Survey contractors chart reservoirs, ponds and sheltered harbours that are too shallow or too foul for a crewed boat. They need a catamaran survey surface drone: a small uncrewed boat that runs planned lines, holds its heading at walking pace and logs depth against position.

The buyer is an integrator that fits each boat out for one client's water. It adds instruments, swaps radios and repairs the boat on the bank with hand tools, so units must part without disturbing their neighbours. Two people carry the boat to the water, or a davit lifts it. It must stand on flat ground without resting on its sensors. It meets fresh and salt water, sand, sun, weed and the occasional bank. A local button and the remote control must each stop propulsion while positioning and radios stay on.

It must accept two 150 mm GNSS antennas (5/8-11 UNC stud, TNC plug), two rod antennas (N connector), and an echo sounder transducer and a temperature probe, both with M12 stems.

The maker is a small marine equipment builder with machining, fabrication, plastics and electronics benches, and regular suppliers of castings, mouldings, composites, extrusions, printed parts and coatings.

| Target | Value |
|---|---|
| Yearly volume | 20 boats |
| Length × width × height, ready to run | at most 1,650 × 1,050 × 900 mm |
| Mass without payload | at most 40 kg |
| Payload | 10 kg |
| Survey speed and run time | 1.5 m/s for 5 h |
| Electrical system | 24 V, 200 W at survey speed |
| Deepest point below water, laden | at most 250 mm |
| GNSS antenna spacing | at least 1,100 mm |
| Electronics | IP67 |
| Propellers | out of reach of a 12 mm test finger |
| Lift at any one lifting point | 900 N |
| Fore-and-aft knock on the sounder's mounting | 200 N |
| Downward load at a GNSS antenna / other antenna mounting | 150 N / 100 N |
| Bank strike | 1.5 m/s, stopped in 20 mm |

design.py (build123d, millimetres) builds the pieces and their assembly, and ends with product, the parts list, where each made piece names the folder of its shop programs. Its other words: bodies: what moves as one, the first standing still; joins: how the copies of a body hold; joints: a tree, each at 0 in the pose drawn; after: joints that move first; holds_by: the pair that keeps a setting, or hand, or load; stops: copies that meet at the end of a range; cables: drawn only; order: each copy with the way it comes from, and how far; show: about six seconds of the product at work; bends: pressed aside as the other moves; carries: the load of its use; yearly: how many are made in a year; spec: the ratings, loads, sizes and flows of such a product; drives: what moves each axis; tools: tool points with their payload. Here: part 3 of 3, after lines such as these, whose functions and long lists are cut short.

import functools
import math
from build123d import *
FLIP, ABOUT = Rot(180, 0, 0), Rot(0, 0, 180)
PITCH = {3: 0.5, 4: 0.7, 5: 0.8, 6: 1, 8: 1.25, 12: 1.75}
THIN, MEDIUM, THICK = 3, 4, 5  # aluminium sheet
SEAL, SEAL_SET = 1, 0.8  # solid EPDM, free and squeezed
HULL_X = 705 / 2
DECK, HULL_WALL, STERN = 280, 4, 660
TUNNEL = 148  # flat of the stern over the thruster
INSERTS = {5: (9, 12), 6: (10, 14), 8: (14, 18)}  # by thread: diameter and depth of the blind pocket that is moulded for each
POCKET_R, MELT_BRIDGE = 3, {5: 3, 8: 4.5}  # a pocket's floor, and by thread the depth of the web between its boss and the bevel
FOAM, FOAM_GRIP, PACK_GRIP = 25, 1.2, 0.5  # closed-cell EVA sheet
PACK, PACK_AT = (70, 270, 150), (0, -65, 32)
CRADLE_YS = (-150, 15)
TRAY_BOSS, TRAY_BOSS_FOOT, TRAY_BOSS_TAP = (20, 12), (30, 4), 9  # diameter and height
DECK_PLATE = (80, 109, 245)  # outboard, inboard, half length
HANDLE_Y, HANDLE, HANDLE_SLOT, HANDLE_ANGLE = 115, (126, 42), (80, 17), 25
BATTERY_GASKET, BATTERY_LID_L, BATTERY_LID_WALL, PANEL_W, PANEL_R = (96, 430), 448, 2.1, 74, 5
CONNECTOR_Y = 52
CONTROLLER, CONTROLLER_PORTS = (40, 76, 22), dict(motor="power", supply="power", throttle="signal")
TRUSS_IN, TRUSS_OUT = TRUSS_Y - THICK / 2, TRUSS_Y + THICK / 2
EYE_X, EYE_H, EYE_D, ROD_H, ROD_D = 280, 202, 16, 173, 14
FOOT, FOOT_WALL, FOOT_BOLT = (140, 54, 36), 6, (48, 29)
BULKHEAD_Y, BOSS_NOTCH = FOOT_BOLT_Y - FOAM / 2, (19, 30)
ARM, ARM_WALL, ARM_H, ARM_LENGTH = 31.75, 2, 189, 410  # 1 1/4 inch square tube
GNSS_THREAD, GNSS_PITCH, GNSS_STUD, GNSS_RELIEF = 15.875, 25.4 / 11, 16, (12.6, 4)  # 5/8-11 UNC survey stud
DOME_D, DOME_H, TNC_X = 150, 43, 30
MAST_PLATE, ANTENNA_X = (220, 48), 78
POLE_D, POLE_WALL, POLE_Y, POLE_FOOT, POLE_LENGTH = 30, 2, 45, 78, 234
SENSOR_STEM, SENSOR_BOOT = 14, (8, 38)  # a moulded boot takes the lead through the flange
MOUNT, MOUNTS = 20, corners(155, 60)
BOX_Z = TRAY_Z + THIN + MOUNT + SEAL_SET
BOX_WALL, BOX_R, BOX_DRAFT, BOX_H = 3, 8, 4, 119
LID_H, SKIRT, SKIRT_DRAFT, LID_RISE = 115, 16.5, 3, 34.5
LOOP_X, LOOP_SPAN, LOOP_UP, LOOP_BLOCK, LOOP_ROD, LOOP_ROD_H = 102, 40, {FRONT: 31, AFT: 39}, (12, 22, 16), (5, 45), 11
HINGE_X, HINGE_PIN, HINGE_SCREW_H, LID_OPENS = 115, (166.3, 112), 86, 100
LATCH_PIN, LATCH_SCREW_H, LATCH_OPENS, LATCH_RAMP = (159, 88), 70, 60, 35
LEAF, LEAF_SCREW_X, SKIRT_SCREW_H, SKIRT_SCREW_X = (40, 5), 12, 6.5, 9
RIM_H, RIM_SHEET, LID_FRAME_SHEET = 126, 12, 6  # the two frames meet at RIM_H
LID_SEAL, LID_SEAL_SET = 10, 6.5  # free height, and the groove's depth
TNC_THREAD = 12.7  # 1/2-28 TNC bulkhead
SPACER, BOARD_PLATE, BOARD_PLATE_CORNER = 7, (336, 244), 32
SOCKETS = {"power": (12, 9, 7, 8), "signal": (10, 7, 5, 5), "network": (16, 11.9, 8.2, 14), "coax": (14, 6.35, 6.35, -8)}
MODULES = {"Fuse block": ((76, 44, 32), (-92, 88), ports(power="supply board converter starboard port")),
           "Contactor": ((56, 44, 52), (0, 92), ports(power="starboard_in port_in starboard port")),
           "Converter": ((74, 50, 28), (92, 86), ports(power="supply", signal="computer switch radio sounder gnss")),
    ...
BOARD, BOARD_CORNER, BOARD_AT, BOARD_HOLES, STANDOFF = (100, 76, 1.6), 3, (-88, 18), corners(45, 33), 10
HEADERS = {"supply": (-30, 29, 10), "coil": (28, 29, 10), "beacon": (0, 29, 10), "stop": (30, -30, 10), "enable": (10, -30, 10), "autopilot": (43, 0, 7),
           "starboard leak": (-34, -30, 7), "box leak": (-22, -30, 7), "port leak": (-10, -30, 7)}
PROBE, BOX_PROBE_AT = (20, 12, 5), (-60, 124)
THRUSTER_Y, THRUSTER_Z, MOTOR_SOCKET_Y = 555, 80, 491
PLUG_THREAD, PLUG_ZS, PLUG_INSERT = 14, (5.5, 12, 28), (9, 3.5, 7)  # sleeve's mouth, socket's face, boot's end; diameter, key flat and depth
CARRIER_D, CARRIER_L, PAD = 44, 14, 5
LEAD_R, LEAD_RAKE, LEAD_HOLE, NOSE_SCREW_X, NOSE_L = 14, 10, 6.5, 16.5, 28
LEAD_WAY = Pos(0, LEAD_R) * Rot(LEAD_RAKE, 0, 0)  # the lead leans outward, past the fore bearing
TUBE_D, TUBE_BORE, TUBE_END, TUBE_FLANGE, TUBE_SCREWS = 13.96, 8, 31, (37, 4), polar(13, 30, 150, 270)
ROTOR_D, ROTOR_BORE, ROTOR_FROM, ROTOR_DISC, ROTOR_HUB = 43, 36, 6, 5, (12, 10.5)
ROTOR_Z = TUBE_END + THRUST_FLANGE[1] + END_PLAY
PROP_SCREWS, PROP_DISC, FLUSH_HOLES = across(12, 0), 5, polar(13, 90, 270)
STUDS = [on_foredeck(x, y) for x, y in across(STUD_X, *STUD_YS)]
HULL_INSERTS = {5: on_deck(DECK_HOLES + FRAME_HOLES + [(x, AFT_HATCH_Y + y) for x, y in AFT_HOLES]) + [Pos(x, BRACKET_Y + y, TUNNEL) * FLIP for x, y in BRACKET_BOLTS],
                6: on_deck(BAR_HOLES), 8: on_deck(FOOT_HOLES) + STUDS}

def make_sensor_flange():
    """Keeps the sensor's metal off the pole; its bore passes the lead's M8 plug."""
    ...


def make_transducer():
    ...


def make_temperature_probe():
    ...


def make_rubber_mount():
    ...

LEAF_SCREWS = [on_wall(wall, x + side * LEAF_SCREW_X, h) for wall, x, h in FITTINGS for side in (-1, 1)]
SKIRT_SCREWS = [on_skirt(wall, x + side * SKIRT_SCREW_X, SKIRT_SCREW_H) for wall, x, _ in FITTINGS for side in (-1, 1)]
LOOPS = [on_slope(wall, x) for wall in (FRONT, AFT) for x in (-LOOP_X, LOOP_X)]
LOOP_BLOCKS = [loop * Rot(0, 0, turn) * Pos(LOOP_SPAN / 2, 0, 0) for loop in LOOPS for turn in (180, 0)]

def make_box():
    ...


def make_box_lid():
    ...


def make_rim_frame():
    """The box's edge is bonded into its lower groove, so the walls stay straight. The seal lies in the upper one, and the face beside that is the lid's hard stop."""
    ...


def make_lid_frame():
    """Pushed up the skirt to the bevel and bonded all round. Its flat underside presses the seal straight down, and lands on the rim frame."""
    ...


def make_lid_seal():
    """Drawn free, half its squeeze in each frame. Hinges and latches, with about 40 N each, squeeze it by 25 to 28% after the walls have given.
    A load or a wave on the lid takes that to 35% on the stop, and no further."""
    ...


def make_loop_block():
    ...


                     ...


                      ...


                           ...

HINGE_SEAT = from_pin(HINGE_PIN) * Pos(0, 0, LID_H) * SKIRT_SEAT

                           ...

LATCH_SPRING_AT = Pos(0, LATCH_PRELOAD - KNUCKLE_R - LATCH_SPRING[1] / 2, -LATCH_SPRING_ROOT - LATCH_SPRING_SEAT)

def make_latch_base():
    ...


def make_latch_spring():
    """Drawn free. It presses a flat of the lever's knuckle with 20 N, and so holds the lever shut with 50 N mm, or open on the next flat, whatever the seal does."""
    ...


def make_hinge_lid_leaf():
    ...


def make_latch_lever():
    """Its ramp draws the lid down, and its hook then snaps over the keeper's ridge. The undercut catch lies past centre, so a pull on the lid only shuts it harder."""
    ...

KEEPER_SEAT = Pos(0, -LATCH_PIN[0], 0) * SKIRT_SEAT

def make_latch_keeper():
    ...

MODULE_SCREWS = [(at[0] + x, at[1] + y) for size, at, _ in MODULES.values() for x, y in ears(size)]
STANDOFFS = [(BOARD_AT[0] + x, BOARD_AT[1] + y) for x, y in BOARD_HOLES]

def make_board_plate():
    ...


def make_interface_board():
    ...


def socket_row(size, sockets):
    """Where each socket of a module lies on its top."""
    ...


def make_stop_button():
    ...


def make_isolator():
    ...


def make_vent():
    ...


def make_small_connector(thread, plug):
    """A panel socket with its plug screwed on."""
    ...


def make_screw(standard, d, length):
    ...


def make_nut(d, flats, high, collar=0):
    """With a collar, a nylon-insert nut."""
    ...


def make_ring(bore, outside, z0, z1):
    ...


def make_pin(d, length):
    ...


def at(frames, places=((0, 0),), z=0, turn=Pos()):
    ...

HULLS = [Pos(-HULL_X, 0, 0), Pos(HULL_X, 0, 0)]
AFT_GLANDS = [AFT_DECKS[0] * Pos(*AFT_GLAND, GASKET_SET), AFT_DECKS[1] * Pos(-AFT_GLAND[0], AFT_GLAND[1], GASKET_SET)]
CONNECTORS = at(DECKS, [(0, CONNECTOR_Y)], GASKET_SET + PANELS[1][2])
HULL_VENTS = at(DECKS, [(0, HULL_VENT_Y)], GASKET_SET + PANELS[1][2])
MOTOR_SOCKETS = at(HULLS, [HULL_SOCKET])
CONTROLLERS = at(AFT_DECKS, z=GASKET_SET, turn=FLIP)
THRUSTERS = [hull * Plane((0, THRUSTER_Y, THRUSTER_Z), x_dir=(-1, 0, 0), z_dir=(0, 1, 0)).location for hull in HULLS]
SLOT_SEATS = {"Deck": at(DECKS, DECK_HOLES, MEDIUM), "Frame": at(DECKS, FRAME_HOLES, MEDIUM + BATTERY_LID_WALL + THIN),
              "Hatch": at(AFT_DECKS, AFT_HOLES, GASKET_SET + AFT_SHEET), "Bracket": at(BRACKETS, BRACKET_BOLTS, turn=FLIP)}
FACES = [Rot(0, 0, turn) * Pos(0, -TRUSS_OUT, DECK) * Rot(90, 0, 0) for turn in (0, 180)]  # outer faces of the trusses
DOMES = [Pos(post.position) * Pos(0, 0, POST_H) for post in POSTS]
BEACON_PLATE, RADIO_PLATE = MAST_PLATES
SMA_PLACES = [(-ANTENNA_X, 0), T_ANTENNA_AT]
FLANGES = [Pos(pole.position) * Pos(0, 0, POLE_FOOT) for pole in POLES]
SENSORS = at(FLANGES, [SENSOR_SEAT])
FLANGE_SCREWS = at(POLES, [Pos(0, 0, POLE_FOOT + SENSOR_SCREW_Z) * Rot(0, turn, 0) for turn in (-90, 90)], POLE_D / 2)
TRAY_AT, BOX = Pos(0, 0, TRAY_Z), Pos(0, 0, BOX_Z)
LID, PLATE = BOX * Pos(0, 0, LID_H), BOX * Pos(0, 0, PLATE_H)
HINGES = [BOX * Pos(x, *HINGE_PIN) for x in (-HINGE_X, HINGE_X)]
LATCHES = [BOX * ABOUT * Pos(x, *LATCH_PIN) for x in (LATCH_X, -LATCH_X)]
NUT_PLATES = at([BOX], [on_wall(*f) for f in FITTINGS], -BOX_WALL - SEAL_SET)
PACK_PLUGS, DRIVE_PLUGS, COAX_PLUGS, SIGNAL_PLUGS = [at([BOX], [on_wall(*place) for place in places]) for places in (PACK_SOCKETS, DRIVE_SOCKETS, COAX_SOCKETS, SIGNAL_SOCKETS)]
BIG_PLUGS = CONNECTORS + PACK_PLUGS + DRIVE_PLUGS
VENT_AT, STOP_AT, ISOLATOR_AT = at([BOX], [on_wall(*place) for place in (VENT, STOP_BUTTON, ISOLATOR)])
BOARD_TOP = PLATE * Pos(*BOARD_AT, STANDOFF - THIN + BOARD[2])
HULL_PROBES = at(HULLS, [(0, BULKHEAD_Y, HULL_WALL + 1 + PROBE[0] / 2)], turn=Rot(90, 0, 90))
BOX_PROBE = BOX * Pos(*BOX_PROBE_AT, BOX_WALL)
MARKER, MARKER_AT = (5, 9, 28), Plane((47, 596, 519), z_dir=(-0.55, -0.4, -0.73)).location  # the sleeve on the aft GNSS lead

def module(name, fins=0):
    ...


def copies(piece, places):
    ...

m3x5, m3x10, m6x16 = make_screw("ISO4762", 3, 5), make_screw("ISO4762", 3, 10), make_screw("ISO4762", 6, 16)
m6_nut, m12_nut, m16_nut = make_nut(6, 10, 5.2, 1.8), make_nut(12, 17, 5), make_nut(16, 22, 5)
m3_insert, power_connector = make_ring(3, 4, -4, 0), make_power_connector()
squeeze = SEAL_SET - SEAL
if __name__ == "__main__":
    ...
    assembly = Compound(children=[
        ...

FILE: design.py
        *copies(make_sensor_flange(), FLANGES),  # Sensor flange
        *copies(make_ring(4.3, 9, 0, 0.8), FLANGE_SCREWS),  # Flange washer
        *copies(make_screw("ISO7380", 4, 10), at(FLANGE_SCREWS, z=0.8)),  # Flange screw
        SENSORS[0] * make_transducer(),  # Transducer-1
        SENSORS[1] * make_temperature_probe(),  # Temperature probe-1
        *copies(make_rubber_mount(), at([TRAY_AT], MOUNTS, THIN)),  # Rubber mount
        *copies(make_ring(6, 18, 0, SEAL), at([BOX], MOUNTS, -SEAL_SET)),  # Mount seal
        *copies(make_screw("ISO7380", 6, 10), at([TRAY_AT], MOUNTS, turn=FLIP)),  # Mount screw

        BOX * make_box(),  # Box-1
        BOX * Pos(0, 0, RIM_H) * make_rim_frame(),  # Rim frame-1
        BOX * Pos(0, 0, RIM_H - (LID_SEAL + LID_SEAL_SET) / 2) * make_lid_seal(),  # Lid seal-1
        BOX * Pos(0, 0, RIM_H) * make_lid_frame(),  # Lid frame-1
        LID * make_box_lid(),  # Box lid-1
        *copies(make_loop_pad(), at([LID], LOOP_BLOCKS)),  # Loop pad
        *copies(make_loop_block(), at([LID], LOOP_BLOCKS, SEAL_SET)),  # Loop block
        *copies(make_pin(*LOOP_ROD), at([LID], LOOPS, SEAL_SET + LOOP_ROD_H, Rot(0, 90, 0) * Pos(0, 0, -LOOP_ROD[1] / 2))),  # Loop rod

        *copies(make_screw("TAPPING", 2.9, 9.5), at([LID], LOOP_BLOCKS, -BOX_WALL, FLIP)),  # Loop screw
        *copies(make_hinge_box_leaf(), HINGES),  # Hinge box leaf
        *copies(make_hinge_lid_leaf(), HINGES),  # Hinge lid leaf
        *copies(make_latch_base(), LATCHES),  # Latch base
        *copies(make_latch_lever(), LATCHES),  # Latch lever
        *copies(make_latch_spring(), at(LATCHES, [LATCH_SPRING_AT])),  # Latch spring
        *copies(make_latch_keeper(), at(LATCHES, z=LID_H - LATCH_PIN[1])),  # Latch keeper
        *copies(make_ring(3.2, 7, 0, 0.5), at([LID], SKIRT_SCREWS, -BOX_WALL, FLIP)),  # Skirt washer
        *copies(make_screw("ISO7380", 3, 8), at([LID], SKIRT_SCREWS, -BOX_WALL - 0.5, FLIP)),  # Skirt screw
        *copies(make_nut_plate(), NUT_PLATES),  # Nut plate
        *copies(make_nut_plate_seal(), at(NUT_PLATES, z=squeeze)),  # Nut plate seal
        *copies(make_screw("ISO7380", 4, 14), at([BOX], LEAF_SCREWS, LEAF[1])),  # Leaf screw
        *copies(power_connector, at(DRIVE_PLUGS, z=SEAL_SET)),  # Drive connector
        *copies(make_small_connector(TNC_THREAD, 14.5), COAX_PLUGS),  # Coax connector
        *copies(make_nut(TNC_THREAD, 16, 3), at(COAX_PLUGS, z=-BOX_WALL, turn=FLIP)),  # Coax nut
        *copies(make_small_connector(12, 9.7), SIGNAL_PLUGS),  # Signal connector
        *copies(m12_nut, at(SIGNAL_PLUGS, z=-BOX_WALL, turn=FLIP)),  # Signal nut
        *copies(make_vent(), [VENT_AT] + HULL_VENTS),  # Vent
        *copies(m12_nut, at([VENT_AT], z=-BOX_WALL, turn=FLIP) + at(HULL_VENTS, z=-BATTERY_LID_WALL, turn=FLIP)),  # Vent nut
        STOP_AT * make_stop_button(),  # Stop button-1
        ISOLATOR_AT * make_isolator(),  # Isolator-1
        *copies(make_nut(22, 27, 5), at([STOP_AT, ISOLATOR_AT], z=-BOX_WALL, turn=FLIP)),  # Switch nut
        *copies(make_ring(6.4, 14, 0, SPACER), at([BOX], MOUNTS, BOX_WALL)),  # Plate spacer
        PLATE * Pos(0, 0, -THIN) * make_board_plate(),  # Board plate-1
        *copies(make_screw("ISO7380", 6, 20), at([PLATE], MOUNTS)),  # Box screw
        *copies(make_ring(3, 4.2, 0, STANDOFF), at([PLATE], STANDOFFS, -THIN)),  # Standoff
        BOARD_TOP * Pos(0, 0, -BOARD[2]) * make_interface_board(),  # Interface board-1
        *copies(make_screw("ISO4762", 3, 6), at([BOARD_TOP], BOARD_HOLES)),  # Board screw
        module("Fuse block"),  # Fuse block-1
        module("Contactor"),  # Contactor-1
        module("Converter", 9),  # Converter-1
        module("Pack combiner", 5),  # Pack combiner-1
        module("Telemetry radio"),  # Telemetry radio-1
        module("Autopilot"),  # Autopilot-1
        module("GNSS receiver"),  # GNSS receiver-1
        module("Sounder"),  # Sounder-1
        module("Control receiver"),  # Control receiver-1
        module("Computer", 11),  # Computer-1
        module("Network switch"),  # Network switch-1
        module("Data radio", 8),  # Data radio-1
        *copies(m3x5, at([PLATE], MODULE_SCREWS, 2)),  # Module screw
    ])


# ======== The product
SHEET, BAR, EXTRUSION, STAINLESS = "aluminium 5052-H32", "aluminium 6061-T6", "aluminium 6063-T6", "stainless steel 316"
GREY, ORANGE, WHITE, BLACK = "#cbc8ce paint", "#f57c14 paint", "#d2cfd6 plastic", "#17171a plastic"


def made(material, finish, *names):
    return {name: {"folder": name.lower().replace(" ", "_"), "material": material, "finish": finish} for name in names}


def standard(size, *names, material=STAINLESS, finish="stainless steel"):
    return {name: {"bought": size, "material": material, "finish": finish} for name in names}


def unit(what, material, finish, grams, *threads):
    return {"bought": what, "material": material, "finish": finish, "grams": grams, **({"threads": list(threads)} if threads else {})}


def thread(male, d, pitch, z0, z1, place=Pos()):
    return {"male": male, "d": d, "pitch": pitch, "from": [*(place * Pos(0, 0, z0)).position], "to": [*(place * Pos(0, 0, z1)).position]}


def lock_nut(name, d, pitch, high, grams):
    return unit(f"lock nut {name}", "brass C360", "nickel", grams, thread(False, d, pitch, high, 0))


def named(name, first, last=None):
    return [f"{name}-{k}" for k in range(first, (last or first) + 1)]


def each(name, k, count=1):
    """The copies that belong to the k-th hull, truss or thruster."""
    return named(name, k * count + 1, (k + 1) * count)


def joined(these, those, how):
    return [[a, those[k * len(those) // len(these)], how] for k, a in enumerate(these)]


def put(what, way=None, travel=40, **more):
    return {"put": what, **({"from": [*way], "travel": travel} if way else {}), **more}


def along(place, sense=1):
    """The z axis of a place."""
    return [round(sense * v, 4) for v in Plane(place).z_dir]


def one_by_one(names, places, sense=1, travel=30):
    return [put([name], along(place, sense), travel) for name, place in zip(names, places)]


def from_within(names, places, travel=18):
    """Down through the box's mouth, then under the rim frame to the wall."""
    return [put([name], path=[[round(travel * v, 2) for v in along(place, -1)], [0, 0, 150]]) for name, place in zip(names, places)]


TOP, BELOW, AHEAD, ASTERN = (0, 0, 1), (0, 0, -1), (0, -1, 0), (0, 1, 0)
HINGE, LATCH, BEACON = "friction hinge 40 mm, 2 N m, stop at 100 degrees, brass inserts", "sprung snap-over case latch 38 mm with keeper, brass inserts", "amber LED beacon 24 V 5 W, IP67"
PIECES = {
    **made("HDPE", BLACK, "Hull"),
    **made(BAR, "aluminium", "Nut plate", "Tie rod", "Pole"),
    **made("rubber EPDM", "black rubber", "Nut plate seal", "Loop pad"),
    **made("foam", "#3a3d42 plastic", "Bulkhead", "Cradle"),
    **made("foam", "#e3d9a8 plastic", "Bow float", "Stern float"),
    **made("foam", BLACK, "Battery gasket", "Aft gasket"),  # EPDM sponge
    **made(SHEET, GREY, "Deck plate", "Hatch frame", "Starboard aft hatch", "Port aft hatch", "Front truss", "Aft truss", "Arm flange", "Starboard mast leg", "Port mast leg", "Tray", "Foot strip"),
    **made(EXTRUSION, GREY, "Foot", "Arm", "Arm socket"),
    **made(SHEET, ORANGE, "Gusset"),
    **made(EXTRUSION, "black paint", "Cross beam"),
    **made(SHEET, "aluminium", "Beacon plate", "Radio plate", "Board plate", "Battery tray"),
    **made("PC", WHITE, "Box", "Box lid", "Rim frame", "Lid frame"),
    **made("ASA", BLACK, "Battery lid"),
    **made("PA12", BLACK, "Duct", "Outlet guard", "Motor carrier", "Nose cone", "Loop block"),
    **made("PA12", "#5b6068 plastic", "Right propeller", "Left propeller"),
    **made("acetal (POM)", BLACK, "Thruster bracket", "Clamp half", "Pole bridge", "Sensor flange", "Thrust bush"),
    **made(STAINLESS, "stainless steel", "Stator tube", "Propeller shaft", "Shaft collar", "Antenna post"),
    **made("FR4", "green plastic", "Interface board"),
    # Screws in the box and its lid have a dry nylon patch: liquid thread locker would crack the polycarbonate.
    # Screws in the hulls' inserts are greased, and locked by the same patch, as are those of the outlet guards and propellers, which come off in the field.
    # Every other screw that goes into metal without a nylon-insert nut is set with thread locker.
    **standard("ISO4762 M3x5", "Controller screw", "Module screw"), **standard("ISO4762 M3x6", "Board screw"),
    **standard("ISO4762 M3x10", "Carrier screw", "Nose screw", "Propeller screw", "Guard screw"),
    **standard("ISO4762 M3x12", "Tube screw"), **standard("ISO4762 M4x16", "Beacon screw"), **standard("ISO4762 M5x45", "Clamp screw"),
    **standard("ISO4762 M6x16", "Plate screw", "Beam screw"), **standard("ISO4762 M6x20", "Frame bolt", "Arm screw", "Mast screw"),
    **standard("ISO4762 M8x16", "Payload screw", "Post screw"), **standard("ISO4762 M8x20", "Foot screw"), **standard("ISO4762 M8x25", "Rod screw"),
    **standard("ISO7380 M3x8", "Skirt screw"), **standard("ISO7380 M4x10", "Flange screw"), **standard("ISO7380 M4x14", "Leaf screw"),
    **standard("ISO7380 M5x16", "Deck screw", "Bracket screw"), **standard("ISO7380 M5x20", "Frame screw", "Hatch screw"),
    **standard("ISO7380 M6x10", "Mount screw", "Tray screw"), **standard("ISO7380 M6x20", "Box screw"),
    **standard("ISO10642 M4x12", "Saddle screw"), **standard("ISO4026 M4x4", "Collar screw"), **standard("TAPPING 2.9x9.5", "Loop screw"),
    **standard("ISO10511 M4", "Beacon nut"), **standard("ISO7040 M6", "Arm nut", "Mast nut", "Plate nut", "Beam nut"),
    **standard("ISO7089 M3", "Skirt washer"), **standard("ISO7089 M6", "Bolt washer"), **standard("ISO7089 M8", "Payload washer", "Rod washer"),
    **{f"{seat} washer": unit("thick plain washer M5, 5.3 x 12 x 2", STAINLESS, "stainless steel", 1.4) for seat in SLOT_SEATS},
    **standard("NYLON M4", "Flange washer", material="PA6", finish="white plastic"),  # insulates screw from pole under water
    **standard("DIN6799 5", "Rotor clip"), **standard("ISO2338 5x45", "Loop rod"), **standard("STANDOFF M3x10", "Standoff"),
    **standard("RIVET 3x8", "Rivet", material=SHEET, finish="#b8560e paint"),
    **standard("INSERT M3x4", "Duct insert", "Guard insert", "Carrier insert", material="brass C360", finish="brass"),
    **standard("INSERT M4x6", "Saddle insert", material="brass C360", finish="brass"),
    **{f"Hull insert M{d}": unit(f"flanged knurled heat-set insert for polyethylene M{d}, hole {INSERTS[d][0]}, {INSERTS[d][1] - POCKET_R} long", STAINLESS, "stainless steel", grams, thread(False, d, PITCH[d], 0, POCKET_R - INSERTS[d][1]))
       for d, grams in ((5, 3.8), (6, 5.1), (8, 13.8))},
    # Hatch glands, small connectors, vents and panel switches come with their own sealing rings, which are not drawn
    **standard("GLAND M16", "Hatch gland", material="PA6", finish=BLACK),
    "Motor socket": unit("submersible IP68 bulkhead socket M16 x 1.5, 3 x 25 A, with leads", STAINLESS, "stainless steel", 28,
                         thread(True, 16, 1.5, 0, -12), thread(True, PLUG_THREAD, 1, PLUG_ZS[1], PLUG_ZS[0] - 0.5)),
    "Motor plug": unit("submersible IP68 keyed cable plug with locking sleeve, 3 x 25 A", "acetal (POM)", BLACK, 10, thread(False, PLUG_THREAD, 1, *PLUG_ZS[:2])),
    "Tray boss": unit("spin-weld boss 30 mm for polyethylene, with a blind stainless M6 insert", "HDPE", BLACK, 8, thread(False, 6, 1, TRAY_BOSS[1], TRAY_BOSS[1] - TRAY_BOSS_TAP)),
    "Drive connector": unit("IP68 bulkhead hybrid connector with plug, 2 x 30 A and 4 signal pins", "brass C360", "nickel", 45, thread(True, 16, 1.5, 0, -12)),
    "Coax connector": unit("IP67 TNC bulkhead jack with plug and SMA pigtail", "brass C360", "nickel", 25, thread(True, TNC_THREAD, 0.907, 0, -10)),
    "Signal connector": unit("IP67 M8 4-pin panel socket with plug, 60 V 4 A", "brass C360", "nickel", 15, thread(True, 12, 1.5, 0, -10)),
    "Cable sleeve": unit("heat-shrink marker sleeve 9 x 28", "TPE", "#e4e6a0 plastic", 1),
    "Connector nut": lock_nut("M16x1.5", 16, 1.5, 5, 7),
    **dict.fromkeys(["Signal nut", "Vent nut"], lock_nut("M12x1.5", 12, 1.5, 5, 5)),
    "Coax nut": lock_nut("1/2-28 for a TNC connector", TNC_THREAD, 0.907, 3, 2.5),
    "Switch nut": lock_nut("M22x1", 22, 1, 5, 9),
    "Antenna nut": lock_nut("5/8-24 for an N connector", 16, 1.058, 4, 4),
    "SMA nut": lock_nut("1/4-36 for an SMA connector", 6.35, 0.706, 2.5, 0.5),
    "Battery pack": unit("lithium-ion battery pack 25.2 V 25 Ah with BMS protection, thermistor, 40 A fuse and webbing handle", "ABS", "#27509b plastic", 3700),
    "Battery strap": {**unit("webbing strap 20 mm with cam buckle", "fabric", "#d8641a plastic", 25), "flexible": True},
    "Power connector": unit("IP68 bulkhead power connector with plug, 2 x 40 A", "brass C360", "brass", 45, thread(True, 16, 1.5, 0, -12)),
    "Connector seal": unit("EPDM sealing washer 16 x 20 x 1", "rubber EPDM", "black rubber", 0.1),
    "Mount seal": unit("EPDM sealing washer 6 x 18 x 1", "rubber EPDM", "black rubber", 0.3),
    "Hatch spacer": unit("spacer 10 x 5.3 x 4", STAINLESS, "stainless steel", 1.8),  # stands on its insert and sets the gasket
    "Pole pin": unit("spring pin ISO 8752 4 x 12", "stainless spring steel 301", "stainless steel", 0.8),  # drawn closed, 4.4 when free
    "Speed controller": unit("sensorless reversing brushless motor driver 24 V 35 A", BAR, "#b32222 paint", 120),
    "Leak probe": unit("self-adhesive leak probe 5 V", "ABS", "#2a62c8 plastic", 3),
    "Motor stator": unit("potted brushless motor stator 35 x 26, 24 V 350 W, 20 A peak", "copper", "#2c5c38 plastic", 135),
    "Motor rotor": unit("coated 14-pole outrunner magnet rotor 43 x 38", "stainless steel 430", "stainless steel", 115,
                        *[thread(False, 3, 0.5, ROTOR_Z + ROTOR_DISC, ROTOR_Z, Pos(*p)) for p in PROP_SCREWS]),
    "Arm cap": unit("ribbed plug for 1 1/4 inch square tube", "LDPE", WHITE, 6),
    "GNSS antenna": unit("multi-band GNSS survey antenna 150 mm, 5/8-11 UNC, TNC", "ASA", "#ecebef plastic", 380, thread(False, GNSS_THREAD, round(GNSS_PITCH, 3), 0, GNSS_STUD + 2)),
    "Beacon base": unit(BEACON, "ABS", BLACK, 110),
    "Beacon lens": unit(BEACON, "PC", "#ff6a10 plastic", 50),
    "Whip antenna": unit("2.4 GHz whip antenna, SMA bulkhead", "TPU", BLACK, 12, thread(True, 6.35, 0.706, 0, -10)),
    "T antenna": unit("900 MHz stub T antenna, SMA bulkhead", "TPU", BLACK, 10, thread(True, 6.35, 0.706, 0, -10)),
    "Rod antenna": unit("glass-fibre rod antenna 5 GHz 7 dBi, N bulkhead", "PVC", "#dfe1e4 plastic", 110, thread(True, 16, 1.058, 0, -12)),
    "Transducer": unit("single-beam echo sounder transducer 200 kHz, 100 m, M12 stem", "TPU", BLACK, 260, thread(True, 12, 1.75, SENSOR_STEM, 0)),
    "Temperature probe": unit("Pt1000 water temperature probe, M12 stem", STAINLESS, "stainless steel", 80, thread(True, 12, 1.75, SENSOR_STEM, 0)),
    "Rubber mount": unit("rubber mount 20 x 20, M6 both ends", "rubber NR", "black rubber", 18, thread(False, 6, 1, 0, 8.5), thread(False, 6, 1, MOUNT, MOUNT - 8.5)),
    "Lid seal": unit("closed-cell EPDM sponge strip 6 x 10, ASTM D1056 2A1, 20 kPa at 25% squeeze, joined as a ring", "foam", "black rubber", 12),
    "Hinge box leaf": unit(HINGE, "PA6-GF30", BLACK, 18),
    "Hinge lid leaf": unit(HINGE, "PA6-GF30", BLACK, 8, *[thread(False, 3, 0.5, 0, LEAF[1], HINGE_SEAT * Pos(x, 0, 0)) for x in (-SKIRT_SCREW_X, SKIRT_SCREW_X)]),
    "Latch base": unit(LATCH, "PA6-GF30", BLACK, 16),
    "Latch lever": unit(LATCH, "PA6-GF30", BLACK, 12),
    "Latch spring": {**unit(LATCH, "stainless spring steel 301", "stainless steel", 1.5), "flexible": True},
    "Latch keeper": unit(LATCH, "PA6-GF30", BLACK, 5, *[thread(False, 3, 0.5, 0, 6, KEEPER_SEAT * Pos(x, 0, 0)) for x in (-SKIRT_SCREW_X, SKIRT_SCREW_X)]),
    "Vent": unit("membrane pressure vent M12, IP68", "PA6", BLACK, 4, thread(True, 12, 1.5, 0, -8)),
    "Stop button": unit("latching emergency stop switch 22 mm, 24 V 3 A, IP67", "PA6", "#d01c1c plastic", 45, thread(True, 22, 1, 0, -14)),
    "Isolator": unit("battery isolator switch 22 mm, 48 V 100 A, IP67", "PA6", "#d01c1c plastic", 80, thread(True, 22, 1, 0, -14)),
    "Plate spacer": unit("nylon spacer 14 x 6.4 x 7", "PA6", "white plastic", 1),
    "Fuse block": unit("fuse block 32 V with minus bar: 2 x 25 A, 10 A, 3 A", "PBT-GF30 V0", BLACK, 130),
    "Contactor": unit("two-pole normally open DC contactor 2 x 40 A, coil 24 V 4 W", "PBT-GF30 V0", "#33363b plastic", 190),
    "Converter": unit("DC converter 24 V to 12 V 6 A", BAR, "aluminium", 150),
    "Autopilot": unit("autopilot with inertial unit, 5 V 2.5 W", "ABS", "#e07018 plastic", 70),
    "GNSS receiver": unit("dual-antenna RTK GNSS receiver 12 V 3 W", BAR, "#e6c21e paint", 130),
    "Sounder": unit("echo sounder processor 12 V 5 W", BAR, "#2c5f9e paint", 140),
    "Pack combiner": unit("dual ideal-diode battery combiner 60 V, 2 x 40 A", BAR, "aluminium", 70),
    "Control receiver": unit("2.4 GHz control receiver with relay, 5 V 0.5 W", "ABS", BLACK, 20),
    "Telemetry radio": unit("900 MHz telemetry radio 5 V 1 W", "ABS", BLACK, 15),
    "Computer": unit("single-board computer in a finned case, 12 V 8 W", BAR, "#3b3e44 paint", 200),
    "Network switch": unit("5-port Ethernet switch 12 V 2 W", "ABS", "#53606e plastic", 70),
    "Data radio": unit("5 GHz two-antenna data radio 12 V 8 W", BAR, "aluminium", 120),
}


def thruster_steps(k):
    return [
        {"group": f"shaft {k + 1}", "steps": [put(each("Propeller shaft", k)), put(each("Rotor clip", k), (1, 0, 0), 15)]},
        {"group": f"rotor {k + 1}", "steps": [put(each("Motor rotor", k)), put([f"@shaft {k + 1}"], ASTERN, 90)]},
        {"group": f"motor {k + 1}", "steps": [
            put(each("Motor carrier", k)), put(each("Carrier insert", k, 2), AHEAD), put(each("Stator tube", k), ASTERN), put(each("Tube screw", k, 3), AHEAD),
            put(each("Thrust bush", 2 * k), AHEAD), put(each("Motor stator", k), ASTERN), put(each("Thrust bush", 2 * k + 1), ASTERN), put([f"@rotor {k + 1}"], ASTERN, 80),
            put(each("Shaft collar", k), AHEAD), put(each("Collar screw", k), (-1, 0, 0), 10),
            put(each("Nose cone", k), AHEAD), put(each("Nose screw", k, 2), AHEAD)]},
        {"group": f"thruster {k + 1}", "steps": [
            put(each("Duct", k)), put(each("Duct insert", k, 4), AHEAD), put(each("Guard insert", k, 4), ASTERN), put(each("Saddle insert", k, 4), TOP), put([f"@motor {k + 1}"], AHEAD, 70),
            put(each("Carrier screw", k, 4), AHEAD), put(each("Thruster bracket", k), TOP), put(each("Saddle screw", k, 4), TOP)]}]


def sealed(bar, seal, k, places):
    """The k-th bar with its seal stuck on."""
    return {"group": f"{bar.lower()} {k}", "steps": [put([f"{bar}-{k}"]), put([f"{seal}-{k}"], along(places[k - 1]), 10)]}


def inserts_of(k):
    return [name for d, places in HULL_INSERTS.items() for name in each(f"Hull insert M{d}", k, len(places))]


def hull_steps(k):
    x = HULLS[k].position.X

    def athwart(name, y, path, side):
        """It passes the hatch lengthwise, and is turned across the hull in its place."""
        return put([name], turn={"at": [x - 50, y - side * 50, DECK], "axis": [*TOP], "angle": -side * 90}, path=path)

    out, middle = [0, 0, 350], BULKHEAD_Y + FOAM / 2
    return [
        {"group": f"battery lid {k + 1}", "steps": [put(each("Battery lid", k)), put(each("Connector seal", k), TOP), put(each("Power connector", k), TOP), put(each("Connector nut", k), BELOW),
                                                    put(each("Vent", k + 1), TOP), put(each("Vent nut", k + 1), BELOW)]},
        {"group": f"aft hatch {k + 1}", "steps": [put([f"{SIDES[k].title()} aft hatch-1"]), put(each("Hatch gland", k), TOP),
                                                  put(each("Speed controller", k), BELOW), put(each("Controller screw", k, 2), BELOW)]},
        {"group": f"hull {k + 1}", "steps": [
            put(each("Hull", k)), *one_by_one(inserts_of(k), [place for places in HULL_INSERTS.values() for place in places]),
            put(each("Payload washer", k, 4), along(STUDS[0])), put(each("Payload screw", k, 4), along(STUDS[0])),
            put(each("Connector seal", len(BIG_PLUGS) + k), BELOW), put(each("Motor socket", k), BELOW), put(each("Connector nut", len(BIG_PLUGS) + k), TOP, 200),
            put([f"@thruster {k + 1}"], BELOW), put(each("Bracket washer", k, 4), BELOW), put(each("Bracket screw", k, 4), BELOW), put(each("Motor plug", k), BELOW, 12),
            put([PROPELLERS[k]], ASTERN, 60), put(each("Propeller screw", k, 2), ASTERN), put(each("Outlet guard", k), ASTERN, 60), put(each("Guard screw", k, 4), ASTERN),
            put(each("Bow float", k), path=[[0, 420, 0], out]), put(each("Stern float", k), path=[[0, -350, 0], out]),
            *[athwart(name, side * middle, [[0, -side * 150, 0], out], side) for side, name in zip((-1, 1), each("Bulkhead", k, 2))],
            put(each("Leak probe", k), path=[[0, -90, 0], out]),
            put(each("Deck plate", k), TOP), put(each("Deck washer", k, 4), TOP), put(each("Deck screw", k, 4), TOP),
            put(each("Tray boss", k, 2), TOP, 300), put(each("Battery tray", k), path=[[0, 20, 0], out]), put(each("Tray screw", k, 2), TOP, 300),
            *[athwart(name, y + FOAM / 2, [out], side) for side, name, y in zip((-1, 1), each("Cradle", k, 2), CRADLE_YS)],
            put(each("Battery pack", k), TOP, 280), put(each("Battery strap", k, 2), in_place="threaded"),
            put(each("Battery gasket", k), TOP), put([f"@battery lid {k + 1}"], TOP), put(each("Hatch frame", k), TOP, 80),
            put(each("Frame washer", k, 4) + each("Bolt washer", k, 2), TOP), put(each("Frame screw", k, 4) + each("Frame bolt", k, 2), TOP),
            put(each("Aft gasket", k), TOP), put(each("Hatch spacer", k, 6), TOP), put([f"@aft hatch {k + 1}"], TOP), put(each("Hatch washer", k, 6), TOP), put(each("Hatch screw", k, 6), TOP)]}]


def truss_steps(k):
    outward = along(FACES[k])
    return [
        {"group": f"truss {k + 1}", "steps": [put([TRUSSES[k]]), put(each("Foot", k, 2), outward), put(each("Gusset", k, 2), outward), put(each("Rivet", k, 10), outward)]},
        {"group": f"arm {k + 1}", "steps": [
            put(each("Arm flange", k)), put(each("Arm socket", k), outward), put(each("Arm", k), outward), put(each("Arm cap", k), outward),
            put(each("Antenna post", k), TOP), put(each("Post screw", k), BELOW, 60), put(each("GNSS antenna", k), TOP)]}]


SIDES, TRUSSES, PROPELLERS = ("starboard", "port"), ["Front truss-1", "Aft truss-1"], ["Right propeller-1", "Left propeller-1"]
LOOP_STEPS = [{"group": f"loop {k + 1}", "steps": [put(each("Loop rod", k)), *[put([name], [side * v for v in Plane(loop).x_dir]) for side, name in zip((-1, 1), each("Loop block", k, 2))]]}
              for k, loop in enumerate(LOOPS)]
ORDER = [
    *[step for k in (0, 1) for step in thruster_steps(k) + hull_steps(k) + truss_steps(k)],
    *[{"group": f"pole {k + 1}", "steps": [
        put(each("Pole", k)), put(each("Sensor flange", k), BELOW), *one_by_one(each("Flange washer", k, 2) + each("Flange screw", k, 2), 2 * FLANGE_SCREWS[2 * k:2 * k + 2]),
        put([sensor], along(SENSORS[k], -1), 50)]} for k, sensor in enumerate(("Transducer-1", "Temperature probe-1"))],
    *[{"group": f"clamp {k + 1}", "steps": [put(each("Clamp half", k)), put(each("Pole pin", k), (AHEAD, ASTERN)[k // 2], 20)]} for k in range(4)],
    {"group": "tray", "steps": [  # the pins locate the halves on the tabs; the screws stay slack until the poles are in
        put(["Tray-1"]), *[step for level in (0, 1) for step in (
            *[put([f"@clamp {2 * k + level + 1}"], path=[[0, 8 * inner[1], 0], [0, 0, -90]]) for k, inner in enumerate((ASTERN, AHEAD))], put(each("Pole bridge", level), BELOW, 90),
            *[put(each("Clamp screw", 2 * k + level, 2), outer, 60) for k, outer in enumerate((AHEAD, ASTERN))])],
        put(["@pole 1"], BELOW, 90), put(["@pole 2"], BELOW, 90)]},
    *LOOP_STEPS,
    {"group": "lid", "steps": [
        put(["Box lid-1"]), put(["Lid frame-1"], BELOW),
        *[step for k, loop in enumerate(LOOPS) for step in (put(each("Loop pad", k, 2), along(loop)), put([f"@loop {k + 1}"], along(loop)), put(each("Loop screw", k, 2), along(loop, -1), 15))],
        *[put([f"Hinge lid leaf-{k}", f"Hinge box leaf-{k}"], ASTERN) for k in (1, 2)], put(named("Latch keeper", 1, 2), AHEAD),
        *one_by_one(named("Skirt washer", 1, 8) + named("Skirt screw", 1, 8), 2 * SKIRT_SCREWS, -1)]},
    {"group": "electronics", "steps": [
        put(["Board plate-1"]), put(named("Standoff", 1, 4), BELOW), put(["Interface board-1"], TOP), put(named("Board screw", 1, 4), TOP),
        put([f"{name}-1" for name in MODULES], TOP), put(named("Module screw", 1, len(MODULE_SCREWS)), TOP)]},
    *[sealed("Nut plate", "Nut plate seal", k, NUT_PLATES) for k in range(1, 5)],
    {"group": "box", "steps": [
        put(["Box-1"]), put(["Rim frame-1"], TOP), put(["Leak probe-3"], path=[[0, -10, 10], [0, 0, 150]]), put(named("Plate spacer", 1, 4), TOP, 150),
        put(["@electronics"], TOP, 150), put(named("Mount seal", 1, 4), BELOW), put(named("Rubber mount", 1, 4), BELOW), put(named("Box screw", 1, 4), TOP, 150),
        *from_within([f"@nut plate {k}" for k in range(1, 5)], NUT_PLATES),
        *one_by_one(named("Connector seal", 3, 6) + named("Power connector", 3, 4) + named("Drive connector", 1, 2), 2 * BIG_PLUGS[2:]),
        *one_by_one(named("Coax connector", 1, 6) + named("Signal connector", 1, 3) + ["Vent-1", "Stop button-1", "Isolator-1"], COAX_PLUGS + SIGNAL_PLUGS + [VENT_AT, STOP_AT, ISOLATOR_AT], travel=50),
        *from_within(named("Connector nut", 3, 6) + named("Coax nut", 1, 6) + named("Signal nut", 1, 3) + ["Vent nut-1"], BIG_PLUGS[2:] + COAX_PLUGS + SIGNAL_PLUGS + [VENT_AT]),
        *one_by_one(named("Switch nut", 1, 2), [STOP_AT, ISOLATOR_AT], -1, 40),
        put(["Lid seal-1"], TOP), put(["@lid"], turn={"at": [0, 149, BOX_Z + 80], "axis": [-1, 0, 0], "angle": 4}, path=[[0, 7, 0], [0, 0, 70]]),  # hinges first, under the rim frame
        *[put([f"Latch base-{k}", f"Latch lever-{k}", f"Latch spring-{k}"], AHEAD) for k in (1, 2)],
        *one_by_one(named("Leaf screw", 1, 8), LEAF_SCREWS)]},
    {"group": "beacon mast", "steps": [
        put(["Beacon plate-1"]), put(["Beacon base-1", "Beacon lens-1"], TOP, 60), put(named("Beacon screw", 1, 2), TOP), put(named("Beacon nut", 1, 2), BELOW),
        put(["Whip antenna-1", "T antenna-1"], TOP), put(named("SMA nut", 1, 2), BELOW)]},
    {"group": "radio mast", "steps": [put(["Radio plate-1"]), put(named("Rod antenna", 1, 2), TOP), put(named("Antenna nut", 1, 2), BELOW)]},
    put(["@hull 1"]), put(["@truss 1"], TOP), put(["@hull 2"], path=[[0, 0, -80], [300, 0, 0]]), put(["@truss 2"], TOP), put(named("Foot strip", 1, 4), TOP), put(named("Foot screw", 1, 8), TOP),
    put(named("Tie rod", 1, 2), TOP, 80), *[step for k in (0, 1) for step in (put(each("Rod washer", k, 2), along(FACES[k])), put(each("Rod screw", k, 2), along(FACES[k])))],
    put(named("Cross beam", 1, 2), TOP, 250), put(named("Beam screw", 1, 4), TOP, 60), put(named("Beam nut", 1, 4), BELOW),
    put(["@tray"], TOP, 480), put(named("Beam screw", 5, 12), BELOW, 60), put(named("Beam nut", 5, 12), TOP),
    *[step for k in (0, 1) for step in (put([f"@arm {k + 1}"], along(FACES[k])), put(each("Arm screw", k, 4), along(FACES[k])), put(each("Arm nut", k, 4), along(FACES[k], -1)))],
    put(named("Starboard mast leg", 1, 2) + named("Port mast leg", 1, 2), ASTERN), put(named("Mast screw", 1, 4), ASTERN), put(named("Mast nut", 1, 4), AHEAD),
    put(["@beacon mast"], TOP, 60), put(["@radio mast"], TOP), put(named("Plate screw", 1, 4), TOP), put(named("Plate nut", 1, 4), BELOW, 12),
    put(["@box"], TOP, 220), put(named("Mount screw", 1, 4), BELOW), put(["Cable sleeve-1"], in_place="threaded"),
]

ROTORS = [each("Motor rotor", k) + each("Propeller shaft", k) + each("Rotor clip", k) + each("Shaft collar", k) + each("Collar screw", k) + each("Propeller screw", k, 2) for k in (0, 1)]
LID_TOP_Z = BOX_Z + LID_H + SKIRT + LID_RISE + BOX_R
LATCHES_OPEN = {f"{side} latch": LATCH_OPENS for side in SIDES}


def cable(d, finish, *stops):
    """A cable through (point, direction); a bare point takes its direction from its neighbours."""
    stops = [s if len(s) == 2 else (s, None) for s in stops]
    ways = [Vector(*way) if way else Vector(*stops[k + 1][0]) - Vector(*stops[k - 1][0]) for k, (_, way) in enumerate(stops)]
    return {"d": d, "finish": finish, "through": [["boat", [round(v, 1) for v in point], [round(v, 3) for v in way.normalized()]] for (point, _), way in zip(stops, ways)]}


def on_axis(place, *zs):
    """Stops along the z axis of a gland or plug, in the order given."""
    return [([*(place * Pos(0, 0, z)).position], along(place, 1 if zs[-1] > zs[0] else -1)) for z in zs]


def plugged(place, size, sockets, port):
    return [*(place * socket_row(size, sockets)[port] * Pos(0, 0, max(-1, -SOCKETS[sockets[port]][3]))).position]


def socket(name, port=None):
    """A socket of a module, or a header of the interface board."""
    if name in HEADERS:
        return [*(BOARD_TOP * Pos(*HEADERS[name])).position]
    size, place, sockets = MODULES[name]
    return plugged(PLATE * Pos(*place), size, sockets, port)


def minus_bar(k):
    (_, long, high), (x, y), _ = MODULES["Fuse block"]
    return [*(PLATE * Pos(x + 14 * (k - 1.5), y + long / 4, high)).position]


def pin(plug, x=0, y=0, outward=False):
    """A pin on the inner end of a bulkhead connector."""
    return on_axis(plug * Pos(x, y), -20, -10)[1:] if outward else on_axis(plug * Pos(x, y), -10, -20)[:1]


def loom(d, finish, start, end, h, *by):
    """Inside the box: from a socket, or a list of stops, over the modules at height h to another."""
    first = start if isinstance(start[0], tuple) else [(start, TOP)]
    last = end if isinstance(end[0], tuple) else [(end, BELOW)]
    a, b = Vector(*first[-1][0]), Vector(*last[0][0])
    over = [(*p, BOX_Z + h) for p in by] or [((a.X + b.X) / 2, (a.Y + b.Y) / 2, BOX_Z + h)]
    return cable(d, finish, *first, *over, *last)


def hull_cables(k):
    side, x, thruster, gland = 2 * k - 1, HULLS[k].position.X, THRUSTERS[k], AFT_GLANDS[k]
    motor, supply, throttle = [plugged(CONTROLLERS[k], CONTROLLER, CONTROLLER_PORTS, port) for port in CONTROLLER_PORTS]
    crown, arch, sag = ((318, 384, 373), (312, 422, 396))[k]  # of the pack's cable
    return [
        cable(9, RED, ((x, CONNECTOR_Y, PACK_AT[2] + PACK[2] + 10), TOP), ((x, 80, 220), ASTERN), ((x, 130, 220), ASTERN), ((x, 158, 248), TOP), ((x, 130, 276), AHEAD),
              ((x, 80, 276), AHEAD), on_axis(CONNECTORS[k], -11, 0)[0]),  # the bight lets the lid lift off
        cable(10, JACKET, on_axis(CONNECTORS[k], 32, 40)[0], ((side * crown, 50, arch), (-side, -0.1, 0)), (side * 262, 36, sag), on_axis(PACK_PLUGS[k], 40, 32)[1]),
        cable(10, JACKET, *on_axis(gland, -8, 33), ((side * 304, 535, 366), (-side * 0.3, -1, 0.1)), (side * 279, 450, 360), (side * 258, 370, 330), ((side * 246, 310, 338), (-side * 0.1, -1, 0.5)),
              ((side * 240, 250, 372), (0, -1, 0.45)), ((side * 262, 135, 410), (0, -1, 0.1)), on_axis(DRIVE_PLUGS[k], 40, 32)[1]),
        # Under the hatch the drive cable's cores part: supply and throttle to the driver, two to the leak probe. The bights let the hatch lift off.
        cable(5, RED, on_axis(gland * Pos(0, -2), -8, -20)[0], ((x - side * 6, 590, 215), BELOW), ((x - side * 2, 572, 195), AHEAD), ((x, 556, 215), TOP), (supply, TOP)),
        cable(2, SIGNAL, on_axis(gland * Pos(2, 3), -8, -20)[0], ((x + 14, 598, 225), BELOW), ((x + 14, 582, 208), AHEAD), (throttle, TOP)),
        cable(2, SIGNAL, on_axis(HULL_PROBES[k] * Pos(PROBE[0] / 2, 0, PROBE[2] / 2) * Rot(0, 90, 0), 0, 9)[0], ((x - side * 44, 252, 236), TOP),
              *[((x - side * FOOT_BOLT[0], y, DECK - BOSS_NOTCH[1] + 3), ASTERN) for y in (BULKHEAD_Y, 400)], (x - side * 40, 460, 230), (x - side * 26, 520, 200), ((x - side * 26, 590, 190), ASTERN), on_axis(gland * Pos(-2, 3), -20, -8)[1]),
        # The motor's lead is unplugged outside the hull, so a thruster comes off with its four bracket screws and the hatches stay shut.
        cable(6, JACKET, on_axis(thruster * Pos(0, LEAD_R), TUBE_FLANGE[1], 0)[0], *on_axis(thruster * LEAD_WAY, -2, -CARRIER_L - 16),
              ((x, MOTOR_SOCKET_Y + 20, TUNNEL - SEAL_SET - PLUG_ZS[2] - 20), AHEAD), on_axis(MOTOR_SOCKETS[k], 40, SEAL_SET + PLUG_ZS[2])[1]),
        cable(6, JACKET, on_axis(MOTOR_SOCKETS[k], SEAL_SET - 12, -20)[0], ((x + side * 10, 515, 184), ASTERN),
              ((x + side * 34, 600, 180), ASTERN), ((x + side * 36, 625, 203), TOP), ((x + side * 30, 600, 228), AHEAD), (motor, TOP))]


JACKET, RED, SIGNAL, NETWORK = "black rubber", "#c0281e plastic", "#d9d2b0 plastic", "#2a62c8 plastic"
WHIP_IN, GNSS_IN, RADIO_IN, RADIO_2_IN, T_IN, FORE_GNSS_IN, BEACON_IN, TRANSDUCER_IN, PROBE_IN = [on_axis(plug, 40, 26)[1] for plug in COAX_PLUGS + SIGNAL_PLUGS]
ISOLATOR_STUDS = [on_axis(ISOLATOR_AT * Pos(x, 0), -44, -38)[1:] for x in (-5, 5)]
POLE_MOUTHS, UNDER_BOX = [((0, y, POLE_FOOT + POLE_LENGTH), TOP) for y in (-POLE_Y, POLE_Y)], BOX_Z - 10

# Rails
#   24 V  two packs, 25 Ah and 40 A each -> hatch connectors -> 2 x 4 mm2 -> box connectors -> pack combiner -> isolator -> fuse block; the minus cores meet on its bar
#         The combiner's ideal diodes keep each pack from feeding the other, or a pulled plug. The drivers freewheel, and feed nothing back.
#   24 V  2 x 25 A  fuse block -> one contactor pole each -> drive cables (2 x 2.5 mm2, 4 signal cores) -> 35 A drivers -> 3 x 1.5 mm2 -> stators, 20 A peak
#   24 V  3 A  fuse block -> interface board -> beacon 0.2 A, contactor coil 0.17 A
#   12 V  6 A  converter on the 10 A fuse -> computer, GNSS receiver, sounder, network switch, data radio
#    5 V  2 A  interface board -> autopilot -> control receiver, telemetry radio
# The power cores are drawn singly inside the box; every other lead is one line for two or more cores
# The box sheds 36 W through 0.47 m2 of wall, 19 K over the air; each driver sheds 14 W through its hatch.
# The stop button and the receiver's relay lie in series with the contactor coil: either cuts both thrusters, and the rest stays on.
# On the interface board supply, beacon, coil, stop button and relay each have a plug of their own kind; only the three leak probes share one, with one pin-out.
# Two signal cores take each throttle from the autopilot, and two each hull's leak probe to the interface board. The motors have no brake, encoder or fan.
# Transducer and temperature probe go to the sounder; GNSS antennas to their receiver; rods to the data radio; whip to the control receiver; T to the telemetry radio.
# Every lead outside the box ends in a plug on its wall, so that box, hulls, masts and poles part without opening a seal.
CABLES = [
    *hull_cables(0), *hull_cables(1),
    cable(5, JACKET, on_axis(DOMES[0] * Pos(TNC_X, 0, 7) * Rot(-90, 0, 0), 10, 20)[0], (10, -585, 503), (-24, -535, 488), (-26, -480, 456), (0, -448, 445),
          (24, -415, 462), (14, -380, 494), (-20, -350, 490), (-26, -312, 450), (-8, -270, 418), ((0, -235, 410), ASTERN), FORE_GNSS_IN),
    cable(5, JACKET, on_axis(DOMES[1] * Pos(TNC_X, 0, 7) * Rot(90, 0, 0), 10, 20)[0], *on_axis(MARKER_AT, 0, MARKER[2]), (4, 562, 492), (-24, 530, 480), (-24, 470, 452), (-18, 350, 420),
          ((-15, 250, 420), AHEAD), GNSS_IN),
    cable(5, JACKET, on_axis(RADIO_PLATE * Pos(-ANTENNA_X, 0), -17, -30)[0], (72, 345, 535), (106, 290, 525), (140, 280, 512), (156, 300, 470), (150, 310, 425),
          ((135, 250, 405), (-0.4, -1, 0)), (80, 212, 424), RADIO_IN),
    cable(5, JACKET, on_axis(RADIO_PLATE * Pos(ANTENNA_X, 0), -17, -30)[0], (223, 360, 510), (200, 366, 478), (172, 345, 440), ((155, 250, 420), (-0.4, -1, 0)), (105, 208, 433), RADIO_2_IN),
    cable(6.5, JACKET, on_axis(BEACON_PLATE, -39, -50)[0], (-133, 340, 490), (-134, 310, 435), ((-130, 250, 412), (0.3, -1, 0)), (-92, 205, 430), BEACON_IN),
    cable(3, JACKET, on_axis(BEACON_PLATE * Pos(*SMA_PLACES[0]), -7, -20)[0], (-205, 385, 560), (-150, 385, 545), (-128, 350, 500), (-126, 318, 435), ((-122, 250, 402), (0.4, -1, 0)), (-68, 210, 422), WHIP_IN),
    cable(3, JACKET, on_axis(BEACON_PLATE * Pos(*SMA_PLACES[1]), -7, -20)[0], (-165, 394, 560), (-138, 362, 505), (-140, 322, 430), ((-126, 250, 392), (0.4, -1, 0)), (-80, 205, 398), T_IN),
    cable(5, JACKET, on_axis(SENSORS[0], SENSOR_BOOT[1], 60)[0], POLE_MOUTHS[0], ((8, -28, UNDER_BOX), (0.4, 1, 0)), ((24, 45, UNDER_BOX), ASTERN), ((30, 150, UNDER_BOX), ASTERN), ((30, 200, 368), TOP), TRANSDUCER_IN),
    cable(5, JACKET, on_axis(SENSORS[1], SENSOR_BOOT[1], 60)[0], POLE_MOUTHS[1], ((0, 63, UNDER_BOX), ASTERN), ((0, 150, UNDER_BOX), ASTERN), ((0, 200, 368), TOP), PROBE_IN),
    *[loom(4, RED, pin(PACK_PLUGS[k], 0, 3), socket("Pack combiner", side), 66, ((2 * k - 1) * 110, 24)) for k, side in enumerate(SIDES)],
    loom(6, RED, socket("Pack combiner", "out"), ISOLATOR_STUDS[0], 84), loom(6, RED, socket("Fuse block", "supply"), ISOLATOR_STUDS[1], 96, (-70, 45), (60, -10)),
    *[loom(4, RED, socket("Fuse block", side), socket("Contactor", f"{side}_in"), 94 - 8 * k) for k, side in enumerate(SIDES)],
    *[loom(4, RED, socket("Contactor", side), pin(DRIVE_PLUGS[k], 3, 3, True), 104 - 10 * k, ((2 * k - 1) * 60, 78)) for k, side in enumerate(SIDES)],
    *[loom(4, JACKET, minus_bar(k), pin(plug, -3, -1, True), h, by)
      for k, (plug, h, by) in enumerate(zip((PACK_PLUGS[0], DRIVE_PLUGS[0], PACK_PLUGS[1], DRIVE_PLUGS[1]), (80, 90, 84, 112), ((-120, 56), (-128, 92), (40, 44), (40, 98))))],
    loom(4, RED, socket("Fuse block", "converter"), socket("Converter", "supply"), 84, (-40, 56), (40, 56)), loom(3, RED, socket("Fuse block", "board"), socket("supply"), 60, (-112, 56)),
    loom(3, SIGNAL, socket("stop"), on_axis(STOP_AT, -44, -36)[1:], 80), loom(3, SIGNAL, socket("enable"), socket("Control receiver", "relay"), 52),
    loom(3, RED, socket("coil"), [((-28, 92, BOX_Z + 54), (1, 0, 0))], 52, (-47, 70)), loom(3, SIGNAL, socket("autopilot"), socket("Autopilot", "board"), 58),
    loom(2, SIGNAL, [(on_axis(BOX_PROBE * Pos(0, 4), PROBE[2], 9)[0]), ((BOX_PROBE_AT[0], 127, BOX_Z + 45), TOP)], socket("box leak"), 72, (-70, 100), (-95, 20)),
    *[loom(2, SIGNAL, socket(f"{side} leak"), pin(DRIVE_PLUGS[k], -2, -5, True), 74, ((2 * k - 1) * 125, 50)) for k, side in enumerate(SIDES)],
    *[loom(2, SIGNAL, socket("Autopilot", side), pin(DRIVE_PLUGS[k], 3, -4, True), 68, ((2 * k - 1) * 80, 50)) for k, side in enumerate(SIDES)],
    *[loom(3, SIGNAL, socket("Autopilot", port), socket(name, "autopilot"), 56 + 4 * k)
      for k, (port, name) in enumerate((("telemetry", "Telemetry radio"), ("control", "Control receiver"), ("gnss", "GNSS receiver"), ("computer", "Computer")))],
    *[loom(3, RED, socket("Converter", port), socket(name, "supply"), 66 + 6 * k)
      for k, (port, name) in enumerate((("gnss", "GNSS receiver"), ("sounder", "Sounder"), ("radio", "Data radio"), ("switch", "Network switch"), ("computer", "Computer")))],
    *[loom(4, NETWORK, socket("Network switch", port), socket(name, "link"), 66 + 8 * k) for k, (port, name) in enumerate((("sounder", "Sounder"), ("radio", "Data radio"), ("computer", "Computer")))],
    *[loom(3, JACKET, pin(plug), socket(*port), h) for plug, (*port, h) in zip(COAX_PLUGS + SIGNAL_PLUGS, (
        ("Control receiver", "whip", 106), ("GNSS receiver", "aft", 100), ("Data radio", "inner", 110), ("Data radio", "outer", 114), ("Telemetry radio", "stub", 78), ("GNSS receiver", "fore", 90),
        ("beacon", 88), ("Sounder", "transducer", 100), ("Sounder", "probe", 106)))],
]

product = {
    "name": "Catamaran survey drone",
    "yearly": 20,
    "pieces": PIECES,
    "bodies": {"boat": ["Hull-1", "Hull-2"], "starboard rotor": ROTORS[0] + ["Right propeller-1"], "port rotor": ROTORS[1] + ["Left propeller-1"],
               "lid": ["Box lid-1", "Lid frame-1", *named("Loop pad", 1, 8), *named("Loop block", 1, 8), *named("Loop rod", 1, 4), *named("Loop screw", 1, 8), *named("Hinge lid leaf", 1, 2), *named("Latch keeper", 1, 2), *named("Skirt washer", 1, 8), *named("Skirt screw", 1, 8)],
               "starboard lever": ["Latch lever-1"], "port lever": ["Latch lever-2"]},
    "joins": [
        *joined(named("Foot", 1, 4), TRUSSES, "weld"), *joined(named("Arm socket", 1, 2), named("Arm flange", 1, 2), "weld"), *joined(named("Arm", 1, 2), named("Arm socket", 1, 2), "weld"),  # TIG fillets
        *joined(named("Arm cap", 1, 2), named("Arm", 1, 2), "press"),
        *joined(inserts_of(0) + inserts_of(1), named("Hull", 1, 2), "press"),
        *joined(named("Nut plate seal", 1, 4), named("Nut plate", 1, 4), "glue"),
        *joined(named("Bulkhead", 1, 4), named("Hull", 1, 2), "press"), *joined(named("Cradle", 1, 4), named("Hull", 1, 2), "press"),
        *joined(["Bow float-1", "Stern float-1", "Bow float-2", "Stern float-2"], named("Bulkhead", 1, 4), "glue"),
        *joined(named("Battery strap", 1, 4), named("Battery pack", 1, 2), "tie"), *joined(named("Battery strap", 1, 4), named("Battery tray", 1, 2), "tie"),  # buckled
        *joined(named("Tray boss", 1, 4), named("Hull", 1, 2), "weld"), *joined(named("Cradle", 1, 4), named("Battery tray", 1, 2), "glue"),
        *joined(named("Battery gasket", 1, 2), named("Battery lid", 1, 2), "glue"),
        *joined(named("Leak probe", 1, 3), ["Bulkhead-2", "Bulkhead-4", "Box-1"], "glue"),
        *joined(named("Saddle insert", 1, 8), named("Duct", 1, 2), "press"), *joined(named("Duct insert", 1, 8), named("Duct", 1, 2), "press"),  # knurled inserts are melted in
        *joined(named("Guard insert", 1, 8), named("Duct", 1, 2), "press"), *joined(named("Carrier insert", 1, 4), named("Motor carrier", 1, 2), "press"),
        *joined(named("Thrust bush", 1, 4), named("Stator tube", 1, 2), "press"),
        *joined(named("Motor stator", 1, 2), named("Stator tube", 1, 2), "glue"), *joined(named("Propeller shaft", 1, 2), named("Motor rotor", 1, 2), "press"),
        *joined(named("Pole pin", 1, 4), named("Clamp half", 1, 4), "press"),
        *joined(named("Nut plate seal", 1, 4), ["Box-1"], "glue"), ["Lid seal-1", "Rim frame-1", "glue"],
        ["Rim frame-1", "Box-1", "glue"], ["Lid frame-1", "Box lid-1", "glue"],  # a gap-filling two-part polyurethane, in an unbroken bead
        *joined(named("Standoff", 1, 4), ["Board plate-1"], "press")],
    "joints": [
        *[{"name": f"{side} propeller", "type": "hinge", "on": "boat", "moves": f"{side} rotor", "at": [*place.position], "axis": [*way]} for side, place, way in zip(SIDES, THRUSTERS, (AHEAD, ASTERN))],
        *[{"name": f"{side} latch", "type": "hinge", "on": "boat", "moves": f"{side} lever", "at": [*place.position], "axis": [1, 0, 0], "range": [0, LATCH_OPENS],
           "holds_by": [f"Latch lever-{k + 1}", f"Latch keeper-{k + 1}"]} for k, (side, place) in enumerate(zip(SIDES, LATCHES))],
        {"name": "lid", "type": "hinge", "on": "boat", "moves": "lid", "at": [*HINGES[0].position], "axis": [-1, 0, 0], "range": [0, LID_OPENS], "after": LATCHES_OPEN,
         "holds_by": ["Hinge lid leaf-1", "Hinge box leaf-1"]}],
    "stops": [{"joint": "lid", "at": LID_OPENS, "between": ["Hinge lid leaf-1", "Hinge box leaf-1"]},
              *[{"joint": f"{side} latch", "at": LATCH_OPENS, "between": [f"Latch lever-{k + 1}", f"Latch base-{k + 1}"]} for k, side in enumerate(SIDES)]],
    "bends": [[f"Latch spring-{k}", f"Latch lever-{k}"] for k in (1, 2)],
    # Direct drive: at 3,000 rpm and 28% slip a propeller throws 19 kg/s at 3.6 m/s. That takes about 0.87 N m, and leaves about 57 N after guards with a 2 mm outlet ring; what the 4 mm ring costs is to be measured.
    "drives": [{"joint": f"{side} propeller", "by": [f"Motor stator-{k + 1}", f"Motor rotor-{k + 1}"], "rated": 0.9, "peak": 1.3, "speed": 18000, "brake": False} for k, side in enumerate(SIDES)],
    "tools": [{"on": "Box lid-1", "at": [0, 0, LID_TOP_Z], "payload_kg": 10}],  # strapped on the lid, between its four loops
    # Ashore it stands on its keels. It floats 148 deep amidships and 4.5 degrees by the stern, or 173 deep with its payload
    "cables": CABLES,
    "order": ORDER,
    "show": [{"light": True, "seconds": 0.4},
             {"move": {"starboard propeller": 1080, "port propeller": 1080}, "seconds": 1.5, "steady": True},
             {"move": {"starboard propeller": 1800, "port propeller": 360}, "seconds": 1, "steady": True},
             {"move": {"starboard propeller": 2520, "port propeller": 1080}, "seconds": 1, "steady": True},
             {"move": LATCHES_OPEN, "seconds": 0.4}, {"move": {"lid": LID_OPENS}, "seconds": 1.1}, {"move": {"lid": 0}, "seconds": 0.9},
             {"move": dict.fromkeys(LATCHES_OPEN, 0), "seconds": 0.3}],
    "carries": [{"on": ["Box lid-1"], "newtons": 100}],
    "spec": {"size": [950, 1490, 820], "grams": 35000,
             "volts": 24, "watts": 200, "run_hours": 5, "ip": 67,  # watts at survey speed, 1.5 m/s
             "loads": [{"on": "Gusset-1", "newtons": 900, "way": [0, 0, 1], "at": [-EYE_X, -TRUSS_OUT, DECK + EYE_H + EYE_D / 2]},
                       {"on": "Deck plate-2", "newtons": 200, "way": [*TOP], "at": [HULL_X + DECK_PLATE[0] + 35, HANDLE_Y, DECK + 15]},
                       {"on": "Arm-1", "newtons": 150, "way": [*BELOW], "at": [0, -TRUSS_OUT - ARM_LENGTH, DECK + ARM_H + ARM / 2]},
                       {"on": "Radio plate-1", "newtons": 100, "way": [*BELOW], "at": [*RADIO_PLATE.position]},
                       *[{"on": f"Loop rod-{k + 1}", "newtons": 100, "way": [*TOP], "at": [*(LID * loop * Pos(0, 0, SEAL_SET + LOOP_ROD_H)).position]} for k, loop in enumerate(LOOPS)],  # the straps' pull
                       {"on": "Pole-1", "newtons": 200, "way": [*ASTERN], "at": [0, -POLE_Y - POLE_D / 2, POLE_FOOT + 5]},
                       *[{"on": f"Battery pack-{k + 1}", "newtons": 210, "way": [*way], "at": [*(hull * Pos(*PACK_AT) * Pos(0, 0, PACK[2] / 2)).position]}
                         for k, (hull, way) in enumerate(zip(HULLS, (AHEAD, ASTERN)))],  # striking a bank at survey speed
                       *[{"on": f"Duct-{k + 1}", "newtons": 60, "way": [*AHEAD], "at": [*place.position]} for k, place in enumerate(THRUSTERS)]]},
}
